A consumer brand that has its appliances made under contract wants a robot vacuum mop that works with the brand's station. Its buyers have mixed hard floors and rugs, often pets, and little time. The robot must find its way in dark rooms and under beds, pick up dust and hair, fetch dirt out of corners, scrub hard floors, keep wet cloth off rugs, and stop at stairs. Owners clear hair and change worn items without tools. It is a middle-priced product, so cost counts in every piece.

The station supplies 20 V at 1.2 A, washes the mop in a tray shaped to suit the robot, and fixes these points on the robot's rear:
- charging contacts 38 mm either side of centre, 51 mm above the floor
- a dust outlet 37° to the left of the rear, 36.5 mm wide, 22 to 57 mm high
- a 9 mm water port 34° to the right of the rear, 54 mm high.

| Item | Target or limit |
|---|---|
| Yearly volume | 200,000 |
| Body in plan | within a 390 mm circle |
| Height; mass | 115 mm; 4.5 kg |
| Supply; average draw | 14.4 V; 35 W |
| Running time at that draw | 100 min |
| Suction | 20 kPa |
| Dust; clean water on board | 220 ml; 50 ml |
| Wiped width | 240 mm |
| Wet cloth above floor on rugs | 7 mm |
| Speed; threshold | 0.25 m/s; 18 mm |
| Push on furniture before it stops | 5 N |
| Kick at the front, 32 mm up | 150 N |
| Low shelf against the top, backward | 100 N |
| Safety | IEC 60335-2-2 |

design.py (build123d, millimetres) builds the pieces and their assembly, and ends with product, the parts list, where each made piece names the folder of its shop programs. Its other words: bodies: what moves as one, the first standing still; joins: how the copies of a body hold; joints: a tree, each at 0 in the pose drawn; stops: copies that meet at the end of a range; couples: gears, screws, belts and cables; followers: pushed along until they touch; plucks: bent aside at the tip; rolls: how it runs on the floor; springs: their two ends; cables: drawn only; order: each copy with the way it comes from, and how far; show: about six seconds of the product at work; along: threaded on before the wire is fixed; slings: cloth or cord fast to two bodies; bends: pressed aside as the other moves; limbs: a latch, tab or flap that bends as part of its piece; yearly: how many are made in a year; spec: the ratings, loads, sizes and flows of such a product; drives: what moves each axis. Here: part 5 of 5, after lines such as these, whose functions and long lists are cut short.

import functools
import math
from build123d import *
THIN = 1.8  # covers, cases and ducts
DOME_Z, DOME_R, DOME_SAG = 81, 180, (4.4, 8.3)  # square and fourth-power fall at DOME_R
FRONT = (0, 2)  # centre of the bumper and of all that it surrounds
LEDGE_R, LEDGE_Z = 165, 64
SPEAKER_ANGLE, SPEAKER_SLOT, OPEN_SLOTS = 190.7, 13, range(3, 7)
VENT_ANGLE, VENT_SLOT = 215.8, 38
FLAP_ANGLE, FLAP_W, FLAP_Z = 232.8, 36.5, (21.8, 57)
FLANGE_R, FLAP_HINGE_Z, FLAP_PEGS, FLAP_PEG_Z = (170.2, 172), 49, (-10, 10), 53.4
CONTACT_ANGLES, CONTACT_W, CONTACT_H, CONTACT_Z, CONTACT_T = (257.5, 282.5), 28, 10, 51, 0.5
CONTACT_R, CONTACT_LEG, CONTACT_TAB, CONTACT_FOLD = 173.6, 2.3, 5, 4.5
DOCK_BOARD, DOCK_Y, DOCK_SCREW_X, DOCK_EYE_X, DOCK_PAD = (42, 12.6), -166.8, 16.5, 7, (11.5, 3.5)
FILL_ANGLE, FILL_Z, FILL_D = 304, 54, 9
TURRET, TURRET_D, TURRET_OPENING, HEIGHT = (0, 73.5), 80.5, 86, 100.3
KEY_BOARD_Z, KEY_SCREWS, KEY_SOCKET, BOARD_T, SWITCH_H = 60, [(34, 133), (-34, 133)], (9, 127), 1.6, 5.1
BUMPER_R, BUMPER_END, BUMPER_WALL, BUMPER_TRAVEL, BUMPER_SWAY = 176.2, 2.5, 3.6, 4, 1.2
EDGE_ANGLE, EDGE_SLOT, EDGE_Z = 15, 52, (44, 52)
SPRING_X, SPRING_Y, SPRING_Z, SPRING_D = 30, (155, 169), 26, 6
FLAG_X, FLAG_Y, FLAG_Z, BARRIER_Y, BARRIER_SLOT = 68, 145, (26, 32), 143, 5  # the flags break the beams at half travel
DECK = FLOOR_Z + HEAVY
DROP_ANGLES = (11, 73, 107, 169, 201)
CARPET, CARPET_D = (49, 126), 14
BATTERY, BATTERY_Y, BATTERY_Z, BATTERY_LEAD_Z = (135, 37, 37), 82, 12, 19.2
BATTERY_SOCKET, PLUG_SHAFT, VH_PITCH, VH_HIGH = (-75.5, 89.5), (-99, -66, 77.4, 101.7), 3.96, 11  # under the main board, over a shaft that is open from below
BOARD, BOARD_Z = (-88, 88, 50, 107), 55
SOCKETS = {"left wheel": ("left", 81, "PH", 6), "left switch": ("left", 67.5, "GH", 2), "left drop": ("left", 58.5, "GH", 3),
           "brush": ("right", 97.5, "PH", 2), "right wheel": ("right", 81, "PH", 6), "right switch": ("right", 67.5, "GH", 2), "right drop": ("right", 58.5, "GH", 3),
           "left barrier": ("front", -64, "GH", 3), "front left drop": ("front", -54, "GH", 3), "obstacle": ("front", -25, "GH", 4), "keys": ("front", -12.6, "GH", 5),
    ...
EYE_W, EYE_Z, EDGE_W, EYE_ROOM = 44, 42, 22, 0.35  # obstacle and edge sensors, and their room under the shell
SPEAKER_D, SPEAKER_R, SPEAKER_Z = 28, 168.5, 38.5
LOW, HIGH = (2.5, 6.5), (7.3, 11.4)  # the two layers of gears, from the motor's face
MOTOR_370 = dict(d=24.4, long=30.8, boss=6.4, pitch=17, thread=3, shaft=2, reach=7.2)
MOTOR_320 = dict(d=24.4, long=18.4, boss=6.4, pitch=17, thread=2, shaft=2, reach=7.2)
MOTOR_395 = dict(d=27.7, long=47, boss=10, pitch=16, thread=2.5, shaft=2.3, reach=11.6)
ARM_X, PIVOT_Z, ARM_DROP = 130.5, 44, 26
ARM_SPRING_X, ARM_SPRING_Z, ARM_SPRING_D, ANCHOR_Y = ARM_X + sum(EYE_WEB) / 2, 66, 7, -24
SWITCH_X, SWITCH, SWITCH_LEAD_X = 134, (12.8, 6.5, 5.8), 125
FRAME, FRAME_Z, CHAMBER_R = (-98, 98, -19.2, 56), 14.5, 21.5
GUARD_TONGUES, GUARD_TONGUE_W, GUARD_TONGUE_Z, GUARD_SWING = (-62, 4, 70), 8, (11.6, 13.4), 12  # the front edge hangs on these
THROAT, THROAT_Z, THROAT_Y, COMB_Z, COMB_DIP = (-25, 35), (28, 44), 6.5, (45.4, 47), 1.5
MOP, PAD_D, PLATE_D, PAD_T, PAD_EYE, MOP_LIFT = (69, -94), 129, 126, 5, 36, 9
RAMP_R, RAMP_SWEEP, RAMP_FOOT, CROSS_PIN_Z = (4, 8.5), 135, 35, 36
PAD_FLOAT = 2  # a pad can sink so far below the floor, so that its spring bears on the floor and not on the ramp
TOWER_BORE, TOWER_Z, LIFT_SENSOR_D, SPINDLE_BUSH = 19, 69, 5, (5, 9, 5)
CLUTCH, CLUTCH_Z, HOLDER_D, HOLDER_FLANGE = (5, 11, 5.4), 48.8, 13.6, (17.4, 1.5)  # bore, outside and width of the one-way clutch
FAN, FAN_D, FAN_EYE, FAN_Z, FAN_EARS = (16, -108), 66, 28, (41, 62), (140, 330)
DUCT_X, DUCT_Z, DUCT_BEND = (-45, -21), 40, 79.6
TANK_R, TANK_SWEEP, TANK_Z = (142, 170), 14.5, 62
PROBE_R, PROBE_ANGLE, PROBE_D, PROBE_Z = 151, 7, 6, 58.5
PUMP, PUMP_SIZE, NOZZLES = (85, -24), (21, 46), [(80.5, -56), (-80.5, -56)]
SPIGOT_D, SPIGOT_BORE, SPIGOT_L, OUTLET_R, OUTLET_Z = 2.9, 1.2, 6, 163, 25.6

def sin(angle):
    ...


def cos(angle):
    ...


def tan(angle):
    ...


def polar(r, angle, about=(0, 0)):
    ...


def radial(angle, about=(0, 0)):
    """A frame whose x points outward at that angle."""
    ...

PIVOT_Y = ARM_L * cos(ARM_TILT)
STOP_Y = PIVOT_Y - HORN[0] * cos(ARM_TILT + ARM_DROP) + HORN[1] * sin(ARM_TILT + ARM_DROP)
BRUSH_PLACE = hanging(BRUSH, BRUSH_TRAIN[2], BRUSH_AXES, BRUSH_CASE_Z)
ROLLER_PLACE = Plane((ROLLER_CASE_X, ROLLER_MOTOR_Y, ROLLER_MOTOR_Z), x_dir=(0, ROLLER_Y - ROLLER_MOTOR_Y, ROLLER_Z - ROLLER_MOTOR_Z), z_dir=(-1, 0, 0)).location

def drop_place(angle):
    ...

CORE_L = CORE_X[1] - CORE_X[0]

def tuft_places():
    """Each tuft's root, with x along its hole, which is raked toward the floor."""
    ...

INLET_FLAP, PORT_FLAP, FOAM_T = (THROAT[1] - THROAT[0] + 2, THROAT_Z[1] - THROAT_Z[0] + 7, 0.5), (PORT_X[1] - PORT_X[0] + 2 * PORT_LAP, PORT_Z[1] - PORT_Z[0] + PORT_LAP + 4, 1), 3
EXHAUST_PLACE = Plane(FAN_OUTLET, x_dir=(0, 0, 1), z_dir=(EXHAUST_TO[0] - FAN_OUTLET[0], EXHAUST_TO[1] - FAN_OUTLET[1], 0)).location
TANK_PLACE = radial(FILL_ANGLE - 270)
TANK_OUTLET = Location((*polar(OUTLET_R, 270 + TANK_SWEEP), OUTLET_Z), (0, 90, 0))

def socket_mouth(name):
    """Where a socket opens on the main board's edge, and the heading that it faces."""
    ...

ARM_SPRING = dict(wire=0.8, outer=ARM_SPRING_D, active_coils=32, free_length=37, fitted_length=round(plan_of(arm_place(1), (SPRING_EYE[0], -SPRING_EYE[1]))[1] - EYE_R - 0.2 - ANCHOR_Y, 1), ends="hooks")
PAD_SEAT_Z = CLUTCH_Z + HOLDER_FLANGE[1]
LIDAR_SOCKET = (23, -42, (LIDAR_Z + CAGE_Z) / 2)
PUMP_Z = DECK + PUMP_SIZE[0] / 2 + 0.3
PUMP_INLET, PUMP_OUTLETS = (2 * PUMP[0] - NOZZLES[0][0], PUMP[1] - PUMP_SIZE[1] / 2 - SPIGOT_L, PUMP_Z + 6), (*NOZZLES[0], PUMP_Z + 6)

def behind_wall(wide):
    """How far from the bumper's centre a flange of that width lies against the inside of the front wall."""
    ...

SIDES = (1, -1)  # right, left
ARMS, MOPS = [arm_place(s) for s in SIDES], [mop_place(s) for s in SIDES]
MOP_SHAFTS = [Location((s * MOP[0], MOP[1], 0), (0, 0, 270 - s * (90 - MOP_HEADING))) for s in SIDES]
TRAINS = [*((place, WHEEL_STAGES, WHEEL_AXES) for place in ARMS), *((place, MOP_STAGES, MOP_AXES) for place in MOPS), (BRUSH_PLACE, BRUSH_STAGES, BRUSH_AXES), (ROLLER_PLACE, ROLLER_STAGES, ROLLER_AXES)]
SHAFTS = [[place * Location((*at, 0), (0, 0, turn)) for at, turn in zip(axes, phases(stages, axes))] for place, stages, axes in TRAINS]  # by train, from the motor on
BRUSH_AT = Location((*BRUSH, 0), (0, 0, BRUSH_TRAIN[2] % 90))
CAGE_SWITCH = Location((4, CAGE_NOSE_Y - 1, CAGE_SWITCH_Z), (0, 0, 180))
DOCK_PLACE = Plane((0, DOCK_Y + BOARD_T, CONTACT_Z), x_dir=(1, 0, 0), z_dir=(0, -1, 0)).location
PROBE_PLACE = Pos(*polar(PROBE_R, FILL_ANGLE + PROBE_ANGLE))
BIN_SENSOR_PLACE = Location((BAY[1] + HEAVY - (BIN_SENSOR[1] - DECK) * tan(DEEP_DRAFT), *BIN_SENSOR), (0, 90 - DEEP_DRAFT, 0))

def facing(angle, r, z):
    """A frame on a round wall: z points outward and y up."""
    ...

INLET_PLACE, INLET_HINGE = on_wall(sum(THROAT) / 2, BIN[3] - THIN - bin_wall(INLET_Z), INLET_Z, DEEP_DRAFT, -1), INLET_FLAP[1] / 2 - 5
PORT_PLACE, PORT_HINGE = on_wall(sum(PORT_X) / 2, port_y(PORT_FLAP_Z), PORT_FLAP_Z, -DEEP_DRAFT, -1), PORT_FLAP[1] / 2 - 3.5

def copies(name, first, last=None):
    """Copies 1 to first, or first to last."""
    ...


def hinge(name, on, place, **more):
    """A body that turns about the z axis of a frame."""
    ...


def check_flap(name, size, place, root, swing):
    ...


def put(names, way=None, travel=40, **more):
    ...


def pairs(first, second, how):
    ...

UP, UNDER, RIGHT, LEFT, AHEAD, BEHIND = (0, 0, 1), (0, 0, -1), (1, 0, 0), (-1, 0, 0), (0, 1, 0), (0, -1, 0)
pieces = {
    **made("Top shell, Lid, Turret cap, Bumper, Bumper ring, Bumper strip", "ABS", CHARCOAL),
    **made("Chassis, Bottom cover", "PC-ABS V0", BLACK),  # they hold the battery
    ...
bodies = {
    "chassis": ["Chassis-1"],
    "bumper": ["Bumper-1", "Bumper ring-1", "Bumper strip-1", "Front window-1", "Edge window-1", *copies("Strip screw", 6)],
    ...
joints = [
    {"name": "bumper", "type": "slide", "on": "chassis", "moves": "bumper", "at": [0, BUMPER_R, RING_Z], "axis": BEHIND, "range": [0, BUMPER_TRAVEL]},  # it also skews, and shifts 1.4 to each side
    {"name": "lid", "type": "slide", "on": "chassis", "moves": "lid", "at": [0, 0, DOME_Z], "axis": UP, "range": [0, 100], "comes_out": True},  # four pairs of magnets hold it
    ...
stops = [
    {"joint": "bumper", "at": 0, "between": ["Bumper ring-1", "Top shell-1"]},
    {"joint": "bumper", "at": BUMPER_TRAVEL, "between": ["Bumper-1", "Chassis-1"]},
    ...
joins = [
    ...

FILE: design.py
    *pairs(copies("Spindle bush", 2), copies("Mop case cover", 2), "press"), *pairs(copies("Cross pin", 2), copies("Spindle", 2), "press"), *pairs(copies("Lift clutch", 2), copies("Clutch holder", 2), "press"),
    *pairs(copies("Gear pin", 11), ["Right wheel arm-1", "Left wheel arm-1", *copies("Mop case cover", 2), "Brush case-1", "Roller case-1"], "press"),
    *pairs(copies("Lift sensor", 2), copies("Mop case", 2), "glue"), *pairs(copies("Mop magnet", 2), copies("Mop plate", 2), "glue"), *pairs(copies("Mop magnet", 2), copies("Spindle", 2), "magnet"),
    *pairs(copies("Mop pad", 2), copies("Mop plate", 2), "glue"),  # only the hook disc is glued; the pad peels off it
    ["Bin cover-1", "Bin-1", "snap"], ["Cover gasket-1", "Bin cover-1", "glue"], *pairs(["Filter gasket-1", "Filter magnet-1"], "Filter-1", "glue"), ["Blower gasket-1", "Suction hood-1", "glue"],
    *pairs(["Inlet flap-1", "Port flap-1"], "Bin-1", "glue"),  # along their top edges
    *pairs(["Suction hood-1", "Dust duct-1"], "Chassis-1", "glue"),  # a bead of silicone seals them to floor and wall; the screws hold them
    ["Exhaust duct-1", "Blower-1", "press"], ["Tank lid-1", "Tank-1", "weld"], ["Fill valve-1", "Tank-1", "snap"], ["Duckbill-1", "Fill valve-1", "snap"], ["Level probe-1", "Tank lid-1", "press"],
]
springs, couples = [], []
followers = [{"joint": "turret switch", "between": ["Turret switch plunger-1", "Turret cage-1"], "toward": -1}]
drives = [
    {"joint": "lidar", "by": ["Lidar base-1", "Lidar head-1"], "rated": 0.003, "peak": 0.01, "speed": 1800},
    {"joint": "blower", "by": ["Blower-1", "Impeller-1"], "rated": 0.012, "peak": 0.02, "speed": 270000},
]

for k, (s, side) in enumerate(zip(SIDES, ("right", "left")), 1):
    arm, case, gear, lift, holder = f"{side} arm", f"{side.title()} wheel arm-1", f"{side.title()} mop gear-1", f"{side} mop lift", f"{side} clutch"
    bodies[arm] = [case, f"Arm cover-{k}", f"Wheel motor-{k}", f"Axle outer ring-{k}", f"Gear pin-{k}", f"Gear pin-{k + 6}", *copies("Arm screw", 4 * k - 3, 4 * k), *copies("Motor screw", 2 * k - 1, 2 * k)]
    bodies[f"{side} wheel"] = [f"{name}-{k}" for name in ("Wheel gear", "Axle inner ring", "Wheel hub", "Tyre", "Wheel screw")]
    bodies[f"{side} drop switch"] = [f"Drop switch plunger-{k}"]
    bodies[f"{side} mop"] = [gear]
    bodies[lift] = [f"{name}-{k}" for name in ("Spindle", "Cross pin", "Mop plate", "Mop magnet", "Mop pad")]
    bodies[holder] = [f"Clutch holder-{k}", f"Lift clutch-{k}"]
    joints += [
        hinge(arm, "chassis", Location((s * ARM_X, PIVOT_Y, PIVOT_Z), (0, 90, 0)), range=[0, ARM_DROP], lifted=True),
        hinge(f"{side} wheel", arm, SHAFTS[k - 1][-1]),
        {"name": f"{side} drop switch", "type": "slide", "on": "chassis", "moves": f"{side} drop switch", "at": [s * SWITCH_X, STOP_Y + 1, DECK + SWITCH[2] / 2], "axis": AHEAD, "range": [0, 1.2]},
        hinge(f"{side} mop", "chassis", SHAFTS[k + 1][-1] * Pos(0, 0, LOW[0])),
        {"name": lift, "type": "screw", "on": f"{side} mop", "moves": lift, "at": [s * MOP[0], MOP[1], CROSS_PIN_Z], "axis": UP, "pitch": s * MOP_LIFT * 360 / RAMP_SWEEP, "range": sorted([0, s * RAMP_SWEEP]),
         "holds_by": [f"Lift clutch-{k}", f"Spindle-{k}"]},  # the mop's own motor works it, by running backward; when down, the spindle also floats on its spring
        {"name": holder, "type": "slide", "on": "chassis", "moves": holder, "at": [s * MOP[0], MOP[1], CLUTCH_Z], "axis": UP, "range": [-PAD_FLOAT, MOP_LIFT + 0.5]},
    ]
    stops += [{"joint": arm, "at": 0, "between": [f"Arm cover-{k}", f"{side.title()} wheel housing-1"]}, {"joint": arm, "at": ARM_DROP, "between": [case, "Chassis-1"]},
              *({"joint": lift, "at": at, "between": [f"Cross pin-{k}", gear]} for at in (0, s * RAMP_SWEEP))]
    followers += [{"joint": f"{side} drop switch", "between": [f"Drop switch plunger-{k}", case], "toward": -1}, {"joint": holder, "between": [f"Clutch holder-{k}", f"Spindle-{k}"], "toward": -1}]
    springs += [
        {"copy": f"Arm spring-{k}", "from": ["chassis", [s * ARM_SPRING_X, ANCHOR_Y, ARM_SPRING_Z]], "to": [arm, [s * ARM_SPRING_X, ANCHOR_Y + ARM_SPRING["fitted_length"], ARM_SPRING_Z]]},
        {"copy": f"Bumper spring-{k}", "from": ["chassis", [s * SPRING_X, SPRING_Y[0], SPRING_Z]], "to": ["bumper", [s * SPRING_X, SPRING_Y[1], SPRING_Z]]},
        {"copy": f"Pad spring-{k}", "from": [holder, [s * MOP[0], MOP[1], PAD_SEAT_Z]], "to": ["chassis", [s * MOP[0], MOP[1], TOWER_Z - THIN]]},
    ]

# each gear train: its joint, the body that carries it, motor, last gear, and N m rated, N m peak and rpm at the joint
GEARED = [
    ("right wheel", "right arm", "Wheel motor-1", "Wheel gear-1", 0.13, 0.6, 85),
    ("left wheel", "left arm", "Wheel motor-2", "Wheel gear-2", 0.13, 0.6, 85),
    ("right mop", "chassis", "Mop motor-1", "Right mop gear-1", 0.14, 0.5, 180),
    ("left mop", "chassis", "Mop motor-2", "Left mop gear-1", 0.14, 0.5, 180),
    ("side brush", "chassis", "Brush motor-1", "Brush gear-1", 0.03, 0.12, 190),
    ("roller", "roller float", "Roller motor-1", "Roller gear-1", 0.055, 0.2, 1350),
]
for k, ((joint, on, motor, last, rated, peak, rpm), (_, stages, _), shafts) in enumerate(zip(GEARED, TRAINS, SHAFTS), 1):
    shaft = motor.replace("-", " shaft-")
    gears = [f"Pinion-{k}", f"First gear-{k}", f"Second gear-{k}", last] if len(stages) == 3 else ["Roller pinion-1", "Roller cluster-1", last]
    names = [f"{joint} {part}" for part in ("rotor", "first gear", "second gear")[:len(stages)]] + [joint]
    for n, (small_gear, large_gear) in reversed(list(enumerate(stages))):
        bodies[names[n]] = [gears[n]] if n else [shaft, gears[0]]
        joints.append(hinge(names[n], on, shafts[n] * Pos(0, 0, HIGH[0] if n else 0)))
        couples.append({"follows": names[n], "drive": names[n + 1], "ratio": -large_gear[1] / small_gear[1], "between": [gears[n], gears[n + 1]]})
    joins.append([gears[0], shaft, "glue"])
    drives.append({"joint": joint, "by": [motor, shaft], "rated": rated, "peak": peak, "speed": 6 * rpm})


def wheel_module(k, case):
    out, back = (RIGHT, LEFT) if k == 1 else (LEFT, RIGHT)
    return [
        {"group": f"wheel {k}", "steps": [put(f"Wheel hub-{k}"), put(f"Tyre-{k}", back)]},
        {"group": f"wheel module {k}", "steps": [
            put(case), put([f"Axle inner ring-{k}", f"Axle outer ring-{k}"], back, 15), put([f"Wheel motor-{k}", f"Wheel motor shaft-{k}"], back), put(copies("Motor screw", 2 * k - 1, 2 * k), out, 20),
            put(f"Pinion-{k}", out, 15), put([f"Gear pin-{k}", f"Gear pin-{k + 6}"], out, 15), put(f"Wheel gear-{k}", out, 30), put(f"First gear-{k}", out, 15), put(f"Second gear-{k}", out, 15),
            put(f"Arm cover-{k}", out, 10), put(copies("Arm screw", 4 * k - 3, 4 * k), out, 10), put(f"@wheel {k}", back, 30), put(f"Wheel screw-{k}", back, 20)]},
    ]


def mop_module(k, gear):
    n = k + 2
    return [
        {"group": f"mop case {k}", "steps": [
            put(f"Mop case-{k}"), put(f"Lift sensor-{k}", UP, 10), put([f"Mop motor-{k}", f"Mop motor shaft-{k}"], UP, 15), put(copies("Motor screw", 2 * n - 1, 2 * n), UNDER, 20), put(f"Pinion-{n}", UNDER, 15)]},
        {"group": f"clutch {k}", "steps": [put(f"Clutch holder-{k}"), put(f"Lift clutch-{k}", UNDER, 10)]},
        {"group": f"spindle {k}", "steps": [
            put(f"Mop case cover-{k}"), put(f"Spindle seal-{k}", UP, 12), put(f"Spindle bush-{k}", UP, 12), put(f"Spindle-{k}", UNDER, 50), put([f"Gear pin-{n}", f"Gear pin-{n + 6}"], UP, 15),
            put(f"Second gear-{n}", UP, 15), put(f"First gear-{n}", UP, 15), put(gear, UP, 30),
            put(f"Cross pin-{k}", MOP_SHAFTS[k - 1].x_axis.direction, 20), put(f"@clutch {k}", UP, 10), put(f"Pad spring-{k}", UP, 10)]},
        {"group": f"mop module {k}", "steps": [put(f"@spindle {k}"), put(f"@mop case {k}", UP, 50), put(copies("Mop case screw", 3 * k - 2, 3 * k), UNDER, 10)]},
        {"group": f"mop pad {k}", "steps": [put(f"Mop plate-{k}"), put(f"Mop magnet-{k}", UP, 12), put(f"Mop pad-{k}", UNDER, 12)]},
    ]


order = [
    *wheel_module(1, "Right wheel arm-1"), *wheel_module(2, "Left wheel arm-1"), *mop_module(1, "Right mop gear-1"), *mop_module(2, "Left mop gear-1"),
    {"group": "brush module", "steps": [
        put("Brush case-1"), put(["Brush motor-1", "Brush motor shaft-1"], UP, 15), put(copies("Brush motor screw", 2), UNDER, 25), put("Pinion-5", UNDER, 20), put(["Gear pin-5", "Gear pin-11"], UNDER, 20),
        put("First gear-5", UNDER, 20), put("Second gear-5", UNDER, 20), put("Brush gear-1", UNDER, 20), put("Brush case cover-1", UNDER, 25), put(copies("Brush case screw", 3), UNDER, 10)]},
    {"group": "side brush", "steps": [put("Side brush-1"), *(put(f"Tuft-{k}", (BRUSH_AT * place).x_axis.direction, 10) for k, place in enumerate(tuft_places(), 1))]},
    {"group": "roller case", "steps": [
        put("Roller case-1"), put(["Axle inner ring-3", "Axle outer ring-3"], RIGHT, 12), put(["Roller motor-1", "Roller motor shaft-1"], RIGHT, 20), put(copies("Roller motor screw", 2), LEFT, 20), put("Roller pinion-1", LEFT, 12)]},
    {"group": "plug", "steps": [put("Bearing plug-1"), put(["Idle inner ring-1", "Idle outer ring-1"], LEFT, 10)]},
    {"group": "blower", "steps": [put(["Blower-1", "Impeller-1"]), put("Exhaust duct-1", EXHAUST_PLACE.z_axis.direction, 12), put("Muffler-1", (*polar(1, VENT_ANGLE), 0), 10)]},
    {"group": "roller module", "steps": [
        put("Roller housing-1"), put("Comb-1", UNDER), put("Bellows-1", BEHIND, 10), put("@roller case", LEFT, 30), put(copies("Roller mount screw", 2), LEFT, 20), put("Roller gear-1", LEFT, 30),
        put("Gear pin-6", LEFT, 15), put("Roller cluster-1", LEFT, 15), put("Roller case cover-1", LEFT, 10), put(copies("Roller case screw", 4), LEFT, 10)]},
    {"group": "roller", "steps": [
        put("Roller core-1"), put("Roller vanes-1", RIGHT, CORE_L + 5), put("Bristle row-1", UNDER, 15), put("Bristle row-2", UP, 15), put("Drive cap-1", LEFT, 12), put("Idle cap-1", RIGHT, 12), put("@plug", RIGHT, 10)]},
    {"group": "caster wheel", "steps": [put("Caster wheel-1"), put("Caster axle-1", RIGHT)]},
    {"group": "caster", "steps": [put("Caster fork-1"), put("@caster wheel", UNDER, 30)]},
    {"group": "rear guide", "steps": [put("Rear guide-1"), put("Tail roller-1", UP, 15), put("Tail axle-1", RIGHT, 20)]},
    {"group": "guard", "steps": [put("Roller guard-1"), put("Scraper-1", UNDER, 10)]},
    {"group": "fill valve", "steps": [put("Fill valve-1"), put("Duckbill-1", (*polar(1, FILL_ANGLE), 0), 12)]},
    {"group": "tank", "steps": [put("Tank-1"), put("@fill valve", (*polar(1, FILL_ANGLE), 0), 12), put("Tank lid-1", UP, 45), put("Level probe-1", UP, 45)]},
    {"group": "filter", "steps": [put("Filter-1"), put("Filter magnet-1", RIGHT, 10), put("Filter gasket-1", BEHIND, 10)]},
    {"group": "bin cover", "steps": [put("Bin cover-1"), put("Cover gasket-1", UNDER, 20)]},
    {"group": "bin", "steps": [put("Bin-1"), put("Inlet flap-1", path=[[0, -5, 0], [0, 0, 55]]), put("Port flap-1", BEHIND, 10), put("@filter", UP, 55), put("@bin cover", UP, 20)]},
    {"group": "lid", "steps": [put("Lid-1"), put(copies("Lid magnet", 4), UNDER, 10)]},
    {"group": "turret", "steps": [put("Turret cage-1"), put("Turret cap-1", UP, 15)]},
    {"group": "rear window", "steps": [
        put("Rear window-1"), *(put(f"Charging contact-{k}", (*polar(1, a), 0), 12) for k, a in enumerate(CONTACT_ANGLES, 1)), put("Dock board-1", AHEAD, 10), put(copies("Dock screw", 2), AHEAD, 10)]},
    {"group": "shell", "steps": [
        put("Top shell-1"), put(copies("Shell magnet", 4), UP, 12), put("@turret", UNDER, 95), put(["Turret switch-1", "Turret switch plunger-1"], UNDER, 70),
        put(["Lidar base-1", "Lidar head-1"], UNDER, 90), put(copies("Lidar screw", 4), UNDER, 20),
        put("Button panel-1", UNDER, 20), put("Keypad-1", UNDER, 20), put("Key board-1", UNDER, 20), put(copies("Key screw", 2), UNDER, 12), put("@rear window", BEHIND, 20)]},
    {"group": "bumper", "steps": [put("Bumper-1"), put("Bumper ring-1", UP, 12), put("Front window-1", AHEAD, 10), put("Edge window-1", RIGHT, 15)]},
    {"group": "bottom cover", "steps": [put("Bottom cover-1"), put("Battery pad-1", UP, 15)]},
    put("Chassis-1"),
    put(copies("Drop sensor", 5), UNDER, 15), put([*copies("Light barrier", 2), "Carpet sensor-1"], UP, 60),
    *(put([f"Drop switch-{k}", f"Drop switch plunger-{k}"], UP, 50) for k in (1, 2)),
    put(["Obstacle sensor-1", "Edge sensor-1"], UP, 30), put("Speaker-1", path=[[*polar(-2, SPEAKER_ANGLE), 0], [0, 0, 45]]), put("Bin gasket-1", path=[[0, 5, 0], [0, 0, 50]]),
    put("Inlet frame-1", UP, 45), put("Bin sensor-1", path=[[3, 0, 0], [0, 0, 40]]),
    put("@caster", UNDER), put("Caster stem-1", UP, 25),
    put("@wheel module 1", UP, 70), put("@wheel module 2", UP, 70), put(["Right wheel housing-1", "Left wheel housing-1"], UP, 35), put(copies("Housing screw", 6), UP, 30), put(copies("Arm spring", 2), UP, 15),
    put("@brush module", UP, 65), put(copies("Brush mount screw", 2), UP, 30),
    put("@mop module 1", UP, 65), put("@mop module 2", UP, 65), put(copies("Mop mount screw", 6), UP, 45),
    put(["Suction hood-1", "Dust duct-1"], UP, 55), put(copies("Duct screw", 4), UP, 50), put("Blower gasket-1", UP, 30), put("@blower", UP, 35), put(copies("Blower screw", 2), UP, 30),
    put(["@tank"], UP, 55), put("Pump-1", UP, 55), put(copies("Water screw", 4), UP, 50),
    put("@roller module", UNDER, 70), put("Main board-1", UP, 20), put(copies("Board screw", 4), UP, 20), put(copies("Bumper spring", 2), UP, 45),
    put("Inner cover-1", UP, 20), put("@shell", UP, 70),  # while it is held 100 above its seat, its four long leads (keys, lidar, turret, dock) are plugged in
    put(copies("Shell screw", 7), UNDER, 65), put("Outlet flap-1", (*polar(1, FLAP_ANGLE), 0), 15),
    put("@bumper", path=[[0, 0, 2.4], [0, 190, 0]]),
    put("Battery-1", UNDER, 50), put("@bottom cover", UNDER, 25), put("@rear guide", UNDER, 25), put(copies("Cover screw", 7), UNDER, 30),
    put("Bumper strip-1", UNDER, 20), put(copies("Strip screw", 6), UNDER, 20),
    put("@roller", path=[[7, 0, 0], [0, 0, -45]]), put("@guard", turn={"at": [0, FRAME[3], GUARD_TONGUE_Z[0]], "axis": RIGHT, "angle": GUARD_SWING}, path=[[0, -2, 0], [0, 0, -25]]), put("@side brush", UNDER, 15),
    put("@mop pad 1", UNDER, 15), put("@mop pad 2", UNDER, 15), put("@bin", UP, 65), put("@lid", UP, 15),
]

def mouth(place, at, way, body="chassis"):
    """Where a cable leaves a part: the part's body, the point and the way out."""
    point = (place * Pos(*at)).position
    return body, point, (place * Pos(Vector(at) + way)).position - point


def socket(name, aside=0):
    at, heading = socket_mouth(name)
    deep, high = {"SH": (0, 1.5), "GH": (0, 2.1), "PH": (0, 2.7), "VH": (9, 4.5)}[SOCKETS[name][2]]
    return mouth(radial(heading, at), (-deep, aside, BOARD_Z + BOARD_T + high), RIGHT)


def motor_tail(place, motor):
    return mouth(place, (9, 0, -motor["long"] - 3), RIGHT)


def lead(name, d, end):
    """A bundle, d across, of as many wires as the socket of that name has ways."""
    colours = ["#b3261e", *("#e8e8e4", "#d9b62c", "#2b62c9", "#d9772c")[:SOCKETS[name][3] - 2], "#17171a"]
    return {name: (d, [f"{colour} plastic" for colour in colours], socket(name), end)}


def course(d, first, last, route):
    """route: the straight at the first mouth, the corners on the way, and the straight at the last. Corners are rounded to BEND x d."""
    (_, start, out), (body, end, back) = first, last
    path = [start, start + out * route[0], *map(Vector, route[1:-1]), end + back * route[-1], end] if route else [start, end]
    through = [(start, out)]
    for before, corner, after in zip(path, path[1:], path[2:]):
        u, v = (corner - before).normalized(), (after - corner).normalized()
        turn = u.get_angle(v)
        if turn > 1:
            reach, inward, steps = BEND * d * tan(turn / 2), (v - u * u.dot(v)).normalized(), math.ceil(turn / 50)
            for a in (turn * k / steps for k in range(steps + 1)):
                point = corner - u * reach + (u * sin(a) + inward * (1 - cos(a))) * BEND * d
                if min((point - through[-1][0]).length, (point - end).length) > 1.2 * d:
                    through.append((point, u * cos(a) + inward * sin(a)))
    if body != "chassis":  # the last stretch hangs free and follows the moving part
        through = [(point, way) for point, way in through if (point - end).length > FREE_SPAN]
    return [*(("chassis", point, way) for point, way in through), (body, end, -back)]


def bundle(d, finishes, first, last, route):
    """One cable for each finish, side by side round the course."""
    count = len(finishes)
    core = math.floor(10 * d / (1 + 1 / sin(180 / count))) / 10 if count > 1 else d
    wires, across = [{"d": core, "finish": finish, "through": []} for finish in finishes], Vector(1, 1, 0)
    for body, point, way in course(d, first, last, route):
        across = (across - way * across.dot(way)).normalized()
        for k, wire in enumerate(wires):
            off = (across * cos(360 * k / count) + way.cross(across) * sin(360 * k / count)) * (d - core) / 2
            wire["through"].append([body, [round(v, 2) for v in point + off], [round(v, 3) for v in way]])
    return wires


BEND, FREE_SPAN, HERE = 3.6, 16, Location()
SIGNAL, POWER, CORD, HOSE = 1.7, 2.2, 2.8, (3, ["clear"])
BLOWER_PLUG = Pos(FAN[0] + 14, FAN[1], FAN_Z[1] + 7)
RUNS = {
    **lead("blower", 4, mouth(BLOWER_PLUG, (0, -2, 0), RIGHT)),
    "blower control": (SIGNAL, ["#d9b62c plastic", "#2b62c9 plastic"], socket("blower control"), mouth(BLOWER_PLUG, (0, 3, 0), RIGHT)),
    **lead("roller", 3.2, mouth(ROLLER_PLACE, (6, 0, -MOTOR_395["long"] - 4.6), UNDER, "roller float")),
    **lead("brush", POWER, motor_tail(BRUSH_PLACE, MOTOR_320)),
    **lead("pump", SIGNAL, mouth(Pos(*PUMP), (0, PUMP_SIZE[1] / 2 - 3, PUMP_Z + 12), UP)),
    **lead("speaker", SIGNAL, mouth(radial(SPEAKER_ANGLE), (SPEAKER_R - 5, 0, SPEAKER_Z + SPEAKER_D / 2), UP)),
    **lead("lidar", SIGNAL, mouth(Pos(*TURRET), LIDAR_SOCKET, RIGHT)),
    **lead("keys", SIGNAL, mouth(Pos(*KEY_SOCKET), (0, 0, KEY_BOARD_Z - 1.8), BEHIND)),
    **lead("turret", SIGNAL, mouth(CAGE_SWITCH, (0, SWITCH[1] + 2.2, 0), AHEAD)),
    **lead("dock", CORD, mouth(DOCK_PLACE, (0, DOCK_BOARD[1] / 2, -2.7), AHEAD)),
    **lead("level", SIGNAL, mouth(PROBE_PLACE * radial(FILL_ANGLE), (-PROBE_D / 2 - 1.5, 0, TANK_Z + THIN + 3.7), LEFT)),
    **lead("bin", SIGNAL, mouth(BIN_SENSOR_PLACE, (0, 3, 4), AHEAD)),
    **lead("obstacle", SIGNAL, mouth(radial(90, FRONT), (behind_wall(EYE_W) - 10, 12, EYE_Z + 8), LEFT)),
    **lead("edge", SIGNAL, mouth(radial(EDGE_ANGLE - 6, FRONT), (behind_wall(EDGE_W) - 4, EDGE_W / 2 - 2, EYE_Z + 11), AHEAD)),
    **lead("carpet", SIGNAL, mouth(Pos(*CARPET), (0, 0, DECK + 1.5), UP)),
    "right water": (*HOSE, mouth(Pos(*PUMP_OUTLETS), (0, 0, -SPIGOT_L), UNDER), mouth(Pos(*NOZZLES[0]), (0, 0, DECK + SPIGOT_L), UP)),
    "left water": (*HOSE, mouth(Pos(*PUMP_OUTLETS), (0, 0, SPIGOT_L), UP), mouth(Pos(*NOZZLES[1]), (0, 0, DECK + SPIGOT_L), UP)),
    "tank": (*HOSE, mouth(TANK_PLACE * TANK_OUTLET, (0, 0, SPIGOT_L), UP), mouth(HERE, PUMP_INLET, BEHIND)),
}
for place, angle in zip(("right", "front right", "front left", "left", "rear"), DROP_ANGLES):
    RUNS |= lead(f"{place} drop", SIGNAL, mouth(drop_place(angle), (0, 0, DECK + 3), UP))
for k, (s, side) in enumerate(zip(SIDES, ("right", "left"))):
    tab = mouth(facing(CONTACT_ANGLES[1 - k], CONTACT_R, CONTACT_Z), (-s * (CONTACT_W / 2 - 3), 0, -CONTACT_LEG), UNDER)
    RUNS |= {
        **lead(f"{side} wheel", CORD, mouth(ARMS[k], (0, 8.75, -MOTOR_370["long"] - 5.4), UNDER, f"{side} arm")),
        **lead(f"{side} switch", SIGNAL, mouth(HERE, (s * SWITCH_LEAD_X, STOP_Y + SWITCH[1] + 2.2, DECK + SWITCH[2] / 2), AHEAD)),
        **lead(f"{side} barrier", SIGNAL, mouth(HERE, (s * (FLAG_X - 5), BARRIER_Y, DECK + 2.4), (-s, 0, 0))),
        **lead(f"{side} mop", POWER, motor_tail(MOPS[k], MOTOR_370)),
        **lead(f"{side} lift", SIGNAL, mouth(HERE, (s * (MOP[0] + 4), MOP[1], TOWER_Z + 1), (s, 0, 0))),
        f"{side} contact": (1.3, [("#b3261e plastic", "#17171a plastic")[k]], mouth(DOCK_PLACE, (s * DOCK_PAD[0], DOCK_PAD[1], 0), UNDER), tab),
    }

ROUTES = {
    "blower": (12.5, (67, 37.5, 70), (75, -62, 68.5), (54, -85, 69.5), (43, -102.5, 69.5), 7.5),
    "blower control": (3, (33.5, 28.5, 59), (54, 14, 64), (66.5, 0, 68), (66.5, -59, 68), (52, -80, 68.5), (40, -98.5, 69), 3),
    "roller": (4, (-13, 34, 56.5), 4),
    "brush": (15, (101, 115, 63.5), 7),
    "pump": (4.5, (9.5, 42, 54.5), (45, 30, 50), (72, 12.5, 53.5), 5),
    "speaker": (6, (-99, 37, 69), (-101, -30, 69), 6),
    "lidar": (13, (19, 125, 63.5), (53.5, 128.5, 63), (41.5, 108, 63), (45, 37, 65), 9.5),
    "keys": (13.5, (-11, 124.5, 49), (-11, 150.5, 47), (35.5, 150, 45.5), (33, 127, 54.5), (9.5, 110, 57.5), 3),
    "obstacle": (2, 2),
    "edge": (6.5, (92.5, 38, 67), (126.5, 78, 62.5), (150, 63, 62.5), 16.5),
    "carpet": (5, 2),
    "turret": (5.5, (-12, 114.5, 63.5), (-38.5, 119, 63), (-44.5, 114.5, 63), (-30, 50, 60.5), (-22.5, 36.5, 63), (-16, 20.5, 69), 10.5),
    "dock": (4.5, (58, 18, 59), (76, 0.5, 69), (78.5, -65.5, 69), (57, -88, 70), (46, -112, 70.5), (4, -133, 70), 10),
    "level": (3, (33.5, 25.5, 56.5), (71.5, 4.5, 63), (79.5, -3, 68), (91.5, -92, 69.5), 2),
    "bin": (6, (-3, 43.5, 55), (41.5, 33.5, 47.5), (84.5, -14, 50), 2),
    "right water": (),
    "left water": (9, (56, -74, 62), (-45, -74, 62), 6),
    "tank": (15.5, (121, -83.5, 37.5), 5.5),
    "right drop": (2, (103, 64, 62), (135, 66, 62), (150.5, 45.5, 62.5), 2.5),
    "front right drop": (3, 4),
    "front left drop": (2, (-51, 117, 55), 4),
    "left drop": (2, (-103, 63, 62.5), (-133.5, 66.5, 62), (-151.5, 49.5, 62), 3),
    "rear drop": (5, (-98, 38, 66.5), (-105, -38, 65), 4),
    "right wheel": (10, (100, 79, 42.5), (81, 84, 35), 14),
    "right switch": (3, (104, 81, 54.5), (125, 81, 39.5), 6),
    "right barrier": (4, 9),
    "right mop": (3, (68, 26, 64), (82.5, 1.5, 68.5), (99.5, -54.5, 68.5), 12.5),
    "right lift": (2.5, (72, 10, 44), (79, -51, 61), (80.5, -60, 67.5), (81, -92, 71.5), 1.5),
    "right contact": (7, 5),
    "left wheel": (2.5, (-111, 71, 59.5), (-87.5, 75, 30), 19),
    "left switch": (3, (-112, 80, 65), 10),
    "left barrier": (4, 8),
    "left mop": (7, (-61, 40, 66), (-97, 36, 69.5), 14),
    "left lift": (6, (-101, 38, 71), (-101, 20, 63.5), (-82, -49, 61), (-81, -62, 69), (-83, -94, 72), 1),
    "left contact": (7, 5),
}
for k, colour in enumerate(("#b3261e", "#b3261e", "#e8e8e4", "#17171a", "#17171a"), 1):
    x, y, loop = BATTERY_SOCKET[0], BATTERY_SOCKET[1] + (3 - k) * VH_PITCH, PLUG_SHAFT[0] + 3.5
    RUNS[f"battery {k}"] = (1.8, [f"{colour} plastic"], mouth(HERE, (x, y, BOARD_Z - VH_HIGH), UNDER), mouth(HERE, (-BATTERY[0] / 2, y, BATTERY_LEAD_Z), LEFT))
    ROUTES[f"battery {k}"] = (11.5, (loop, y, BOARD_Z - VH_HIGH - 11.5), -BATTERY[0] / 2 - loop)

# Rails, all on the main board:
#   PACK    battery, 14.4 V (12 to 16.8), behind the pack's protection and a 12 A fuse: 9 A at full suction on a flat pack, 14 A for the moment in which all drives start.
#           "battery 1" to "battery 5" are plus, plus, thermistor, minus, minus: AWG 18 in a JST VH plug, 7 A a contact. Switched off, the board takes 40 uA
#   VSYS    PACK through the main switch (DMP3099L), 0.7 A. The middle key or the station turns it on; holding that key, or a flat battery, turns it off
#   VBAT    PACK through the drive switch (SiSS27DN): all bridges, brush and blower
#   DOCK    20 V, 1.2 A from the station, through a diode to the BQ24610 charger; cables "right contact" and "left contact" to the dock board, then "dock"
#   +5V     TPS5430 from VSYS, 3 A: Linux core module, lidar, obstacle sensor, pump, amplifier
#   +3V3    AMS1117 from +5V, 0.8 A: STM32F103, gyro, encoders, sensors, docking receivers
# Loads and inputs, each on the keyed JST socket and the cable of its name:
#   right and left wheel    DRV8871 bridges, limit 2 A (stall 1.7 A on a full pack); the Hall encoders go to the STM32's counters in the same cables
#   right and left mop      DRV8870 bridges, limit 1.2 A; right and left lift report the raised spindles
#   roller                  DRV8870 bridge, limit 3.3 A, on two PH contacts of 2 A and two wires a pole
#   brush                   AO3400 switch with flywheel diode and a 0.2 A PTC (stall 0.7 A);  pump: AO3400 switch with flywheel diode, 0.1 A
#   blower                  VBAT to its own driver, 5.8 A at most, AWG 18 in a JST VH plug; PWM out (pulled down) and speed in on "blower control"
#   lidar, obstacle         +5V and a serial line each to the core module;  speaker: PAM8302 amplifier
#   the five drops, edge, carpet, right and left barrier (bumper), right and left switch (wheel drop), turret, bin, level, keys, and the two receivers on "dock": inputs
# Jams: the STM32 reads the shunts of mops, roller and brush and the wheels' encoders, and stops a motor that stalls for half a second.
# Stop: the middle key opens the drive switch through a flip-flop, whatever the processors do. A drop sensor, a wheel-drop switch or a missing bin makes the STM32 stop the drives.
# No drive has a brake. "tank", "right water" and "left water" are silicone tubes, 2 x 3.
cables = [wire for name, route in ROUTES.items() for wire in bundle(*RUNS[name], route)]

INTAKE = [sum(THROAT) / 2, THROAT_Y + 6, THROAT_Z[1] - 2]

product = {
    "name": "Robot vacuum and mop",
    "yearly": 200000,
    "pieces": pieces,
    "bodies": bodies,
    "joins": joins,
    "joints": joints,
    "stops": stops,
    "couples": couples,
    "followers": followers,
    "springs": springs,
    "bends": [["Bellows-1", "Bin-1"], ["Roller vanes-1", "Comb-1"]],
    "plucks": [[name, "Comb-1"] for name in copies("Bristle row", 2)],  # the comb's teeth dip 1.5 into the bristles, and just wipe the vanes
    "slings": [["Bellows-1", "roller float", "chassis"]],
    "limbs": [  # the blower opens the first; the station's suction opens all three
        check_flap("inlet flap", INLET_FLAP, INLET_PLACE, INLET_HINGE, 60), check_flap("port flap", PORT_FLAP, PORT_PLACE, PORT_HINGE, 75),
        {"name": "outlet flap", "of": "Outlet flap-1", "box": [[LEDGE_R, -FLAP_W, FLAP_Z[0] - 1], [DOME_R, FLAP_W, FLAP_HINGE_Z - 0.5]],
         "at": [*polar(FLANGE_R[1] + 0.5, FLAP_ANGLE), FLAP_HINGE_Z], "axis": [*polar(1, FLAP_ANGLE - 90), 0], "range": [0, 60]},
    ],
    "drives": drives,
    "cables": cables,
    "order": order,
    "rolls": {"along": AHEAD, "wheels": [["right wheel", "Tyre-1"], ["left wheel", "Tyre-2"], ["caster wheel", "Caster wheel-1"]]},
    "show": [
        {"move": {"roll": 220, "lidar": 1080, "blower": 3600, "roller": 1440, "side brush": -720, "right mop": -540, "left mop": 540}, "seconds": 3, "steady": True},
        {"move": {"bumper": BUMPER_TRAVEL, "lidar": 1200}, "seconds": 0.4},
        {"move": {"roll": 150, "bumper": 0, "lidar": 1500, "right mop": -405, "left mop": 405, "right mop lift": RAMP_SWEEP, "left mop lift": -RAMP_SWEEP}, "seconds": 1},
        {"move": {"roll": 0, "lidar": 2160, "blower": 7200, "roller": 2520, "side brush": -1440}, "seconds": 1.8, "steady": True},
    ],
    "spec": {
        "size": [None, None, HEIGHT], "grams": 3920, "volts": 14.4, "watts": 35,
        "loads": [{"on": "Bumper-1", "newtons": 150, "way": BEHIND, "at": [0, FRONT[1] + BUMPER_R, FLAG_Z[1]]}, {"on": "Turret cap-1", "newtons": 100, "way": BEHIND}],  # a kick, and a low shelf
        "flows": [
            {"of": "air", "in": INTAKE, "out": list((EXHAUST_PLACE * Pos(0, 0, 95)).position), "open": {"inlet flap": 60}, "bore": 10},
            {"of": "air", "in": INTAKE, "out": [*polar(LEDGE_R, FLAP_ANGLE), (DECK + DUCT_Z) / 2], "open": {"inlet flap": 60, "port flap": 75, "outlet flap": 60}, "bore": 10},  # emptying
        ],
    },
}
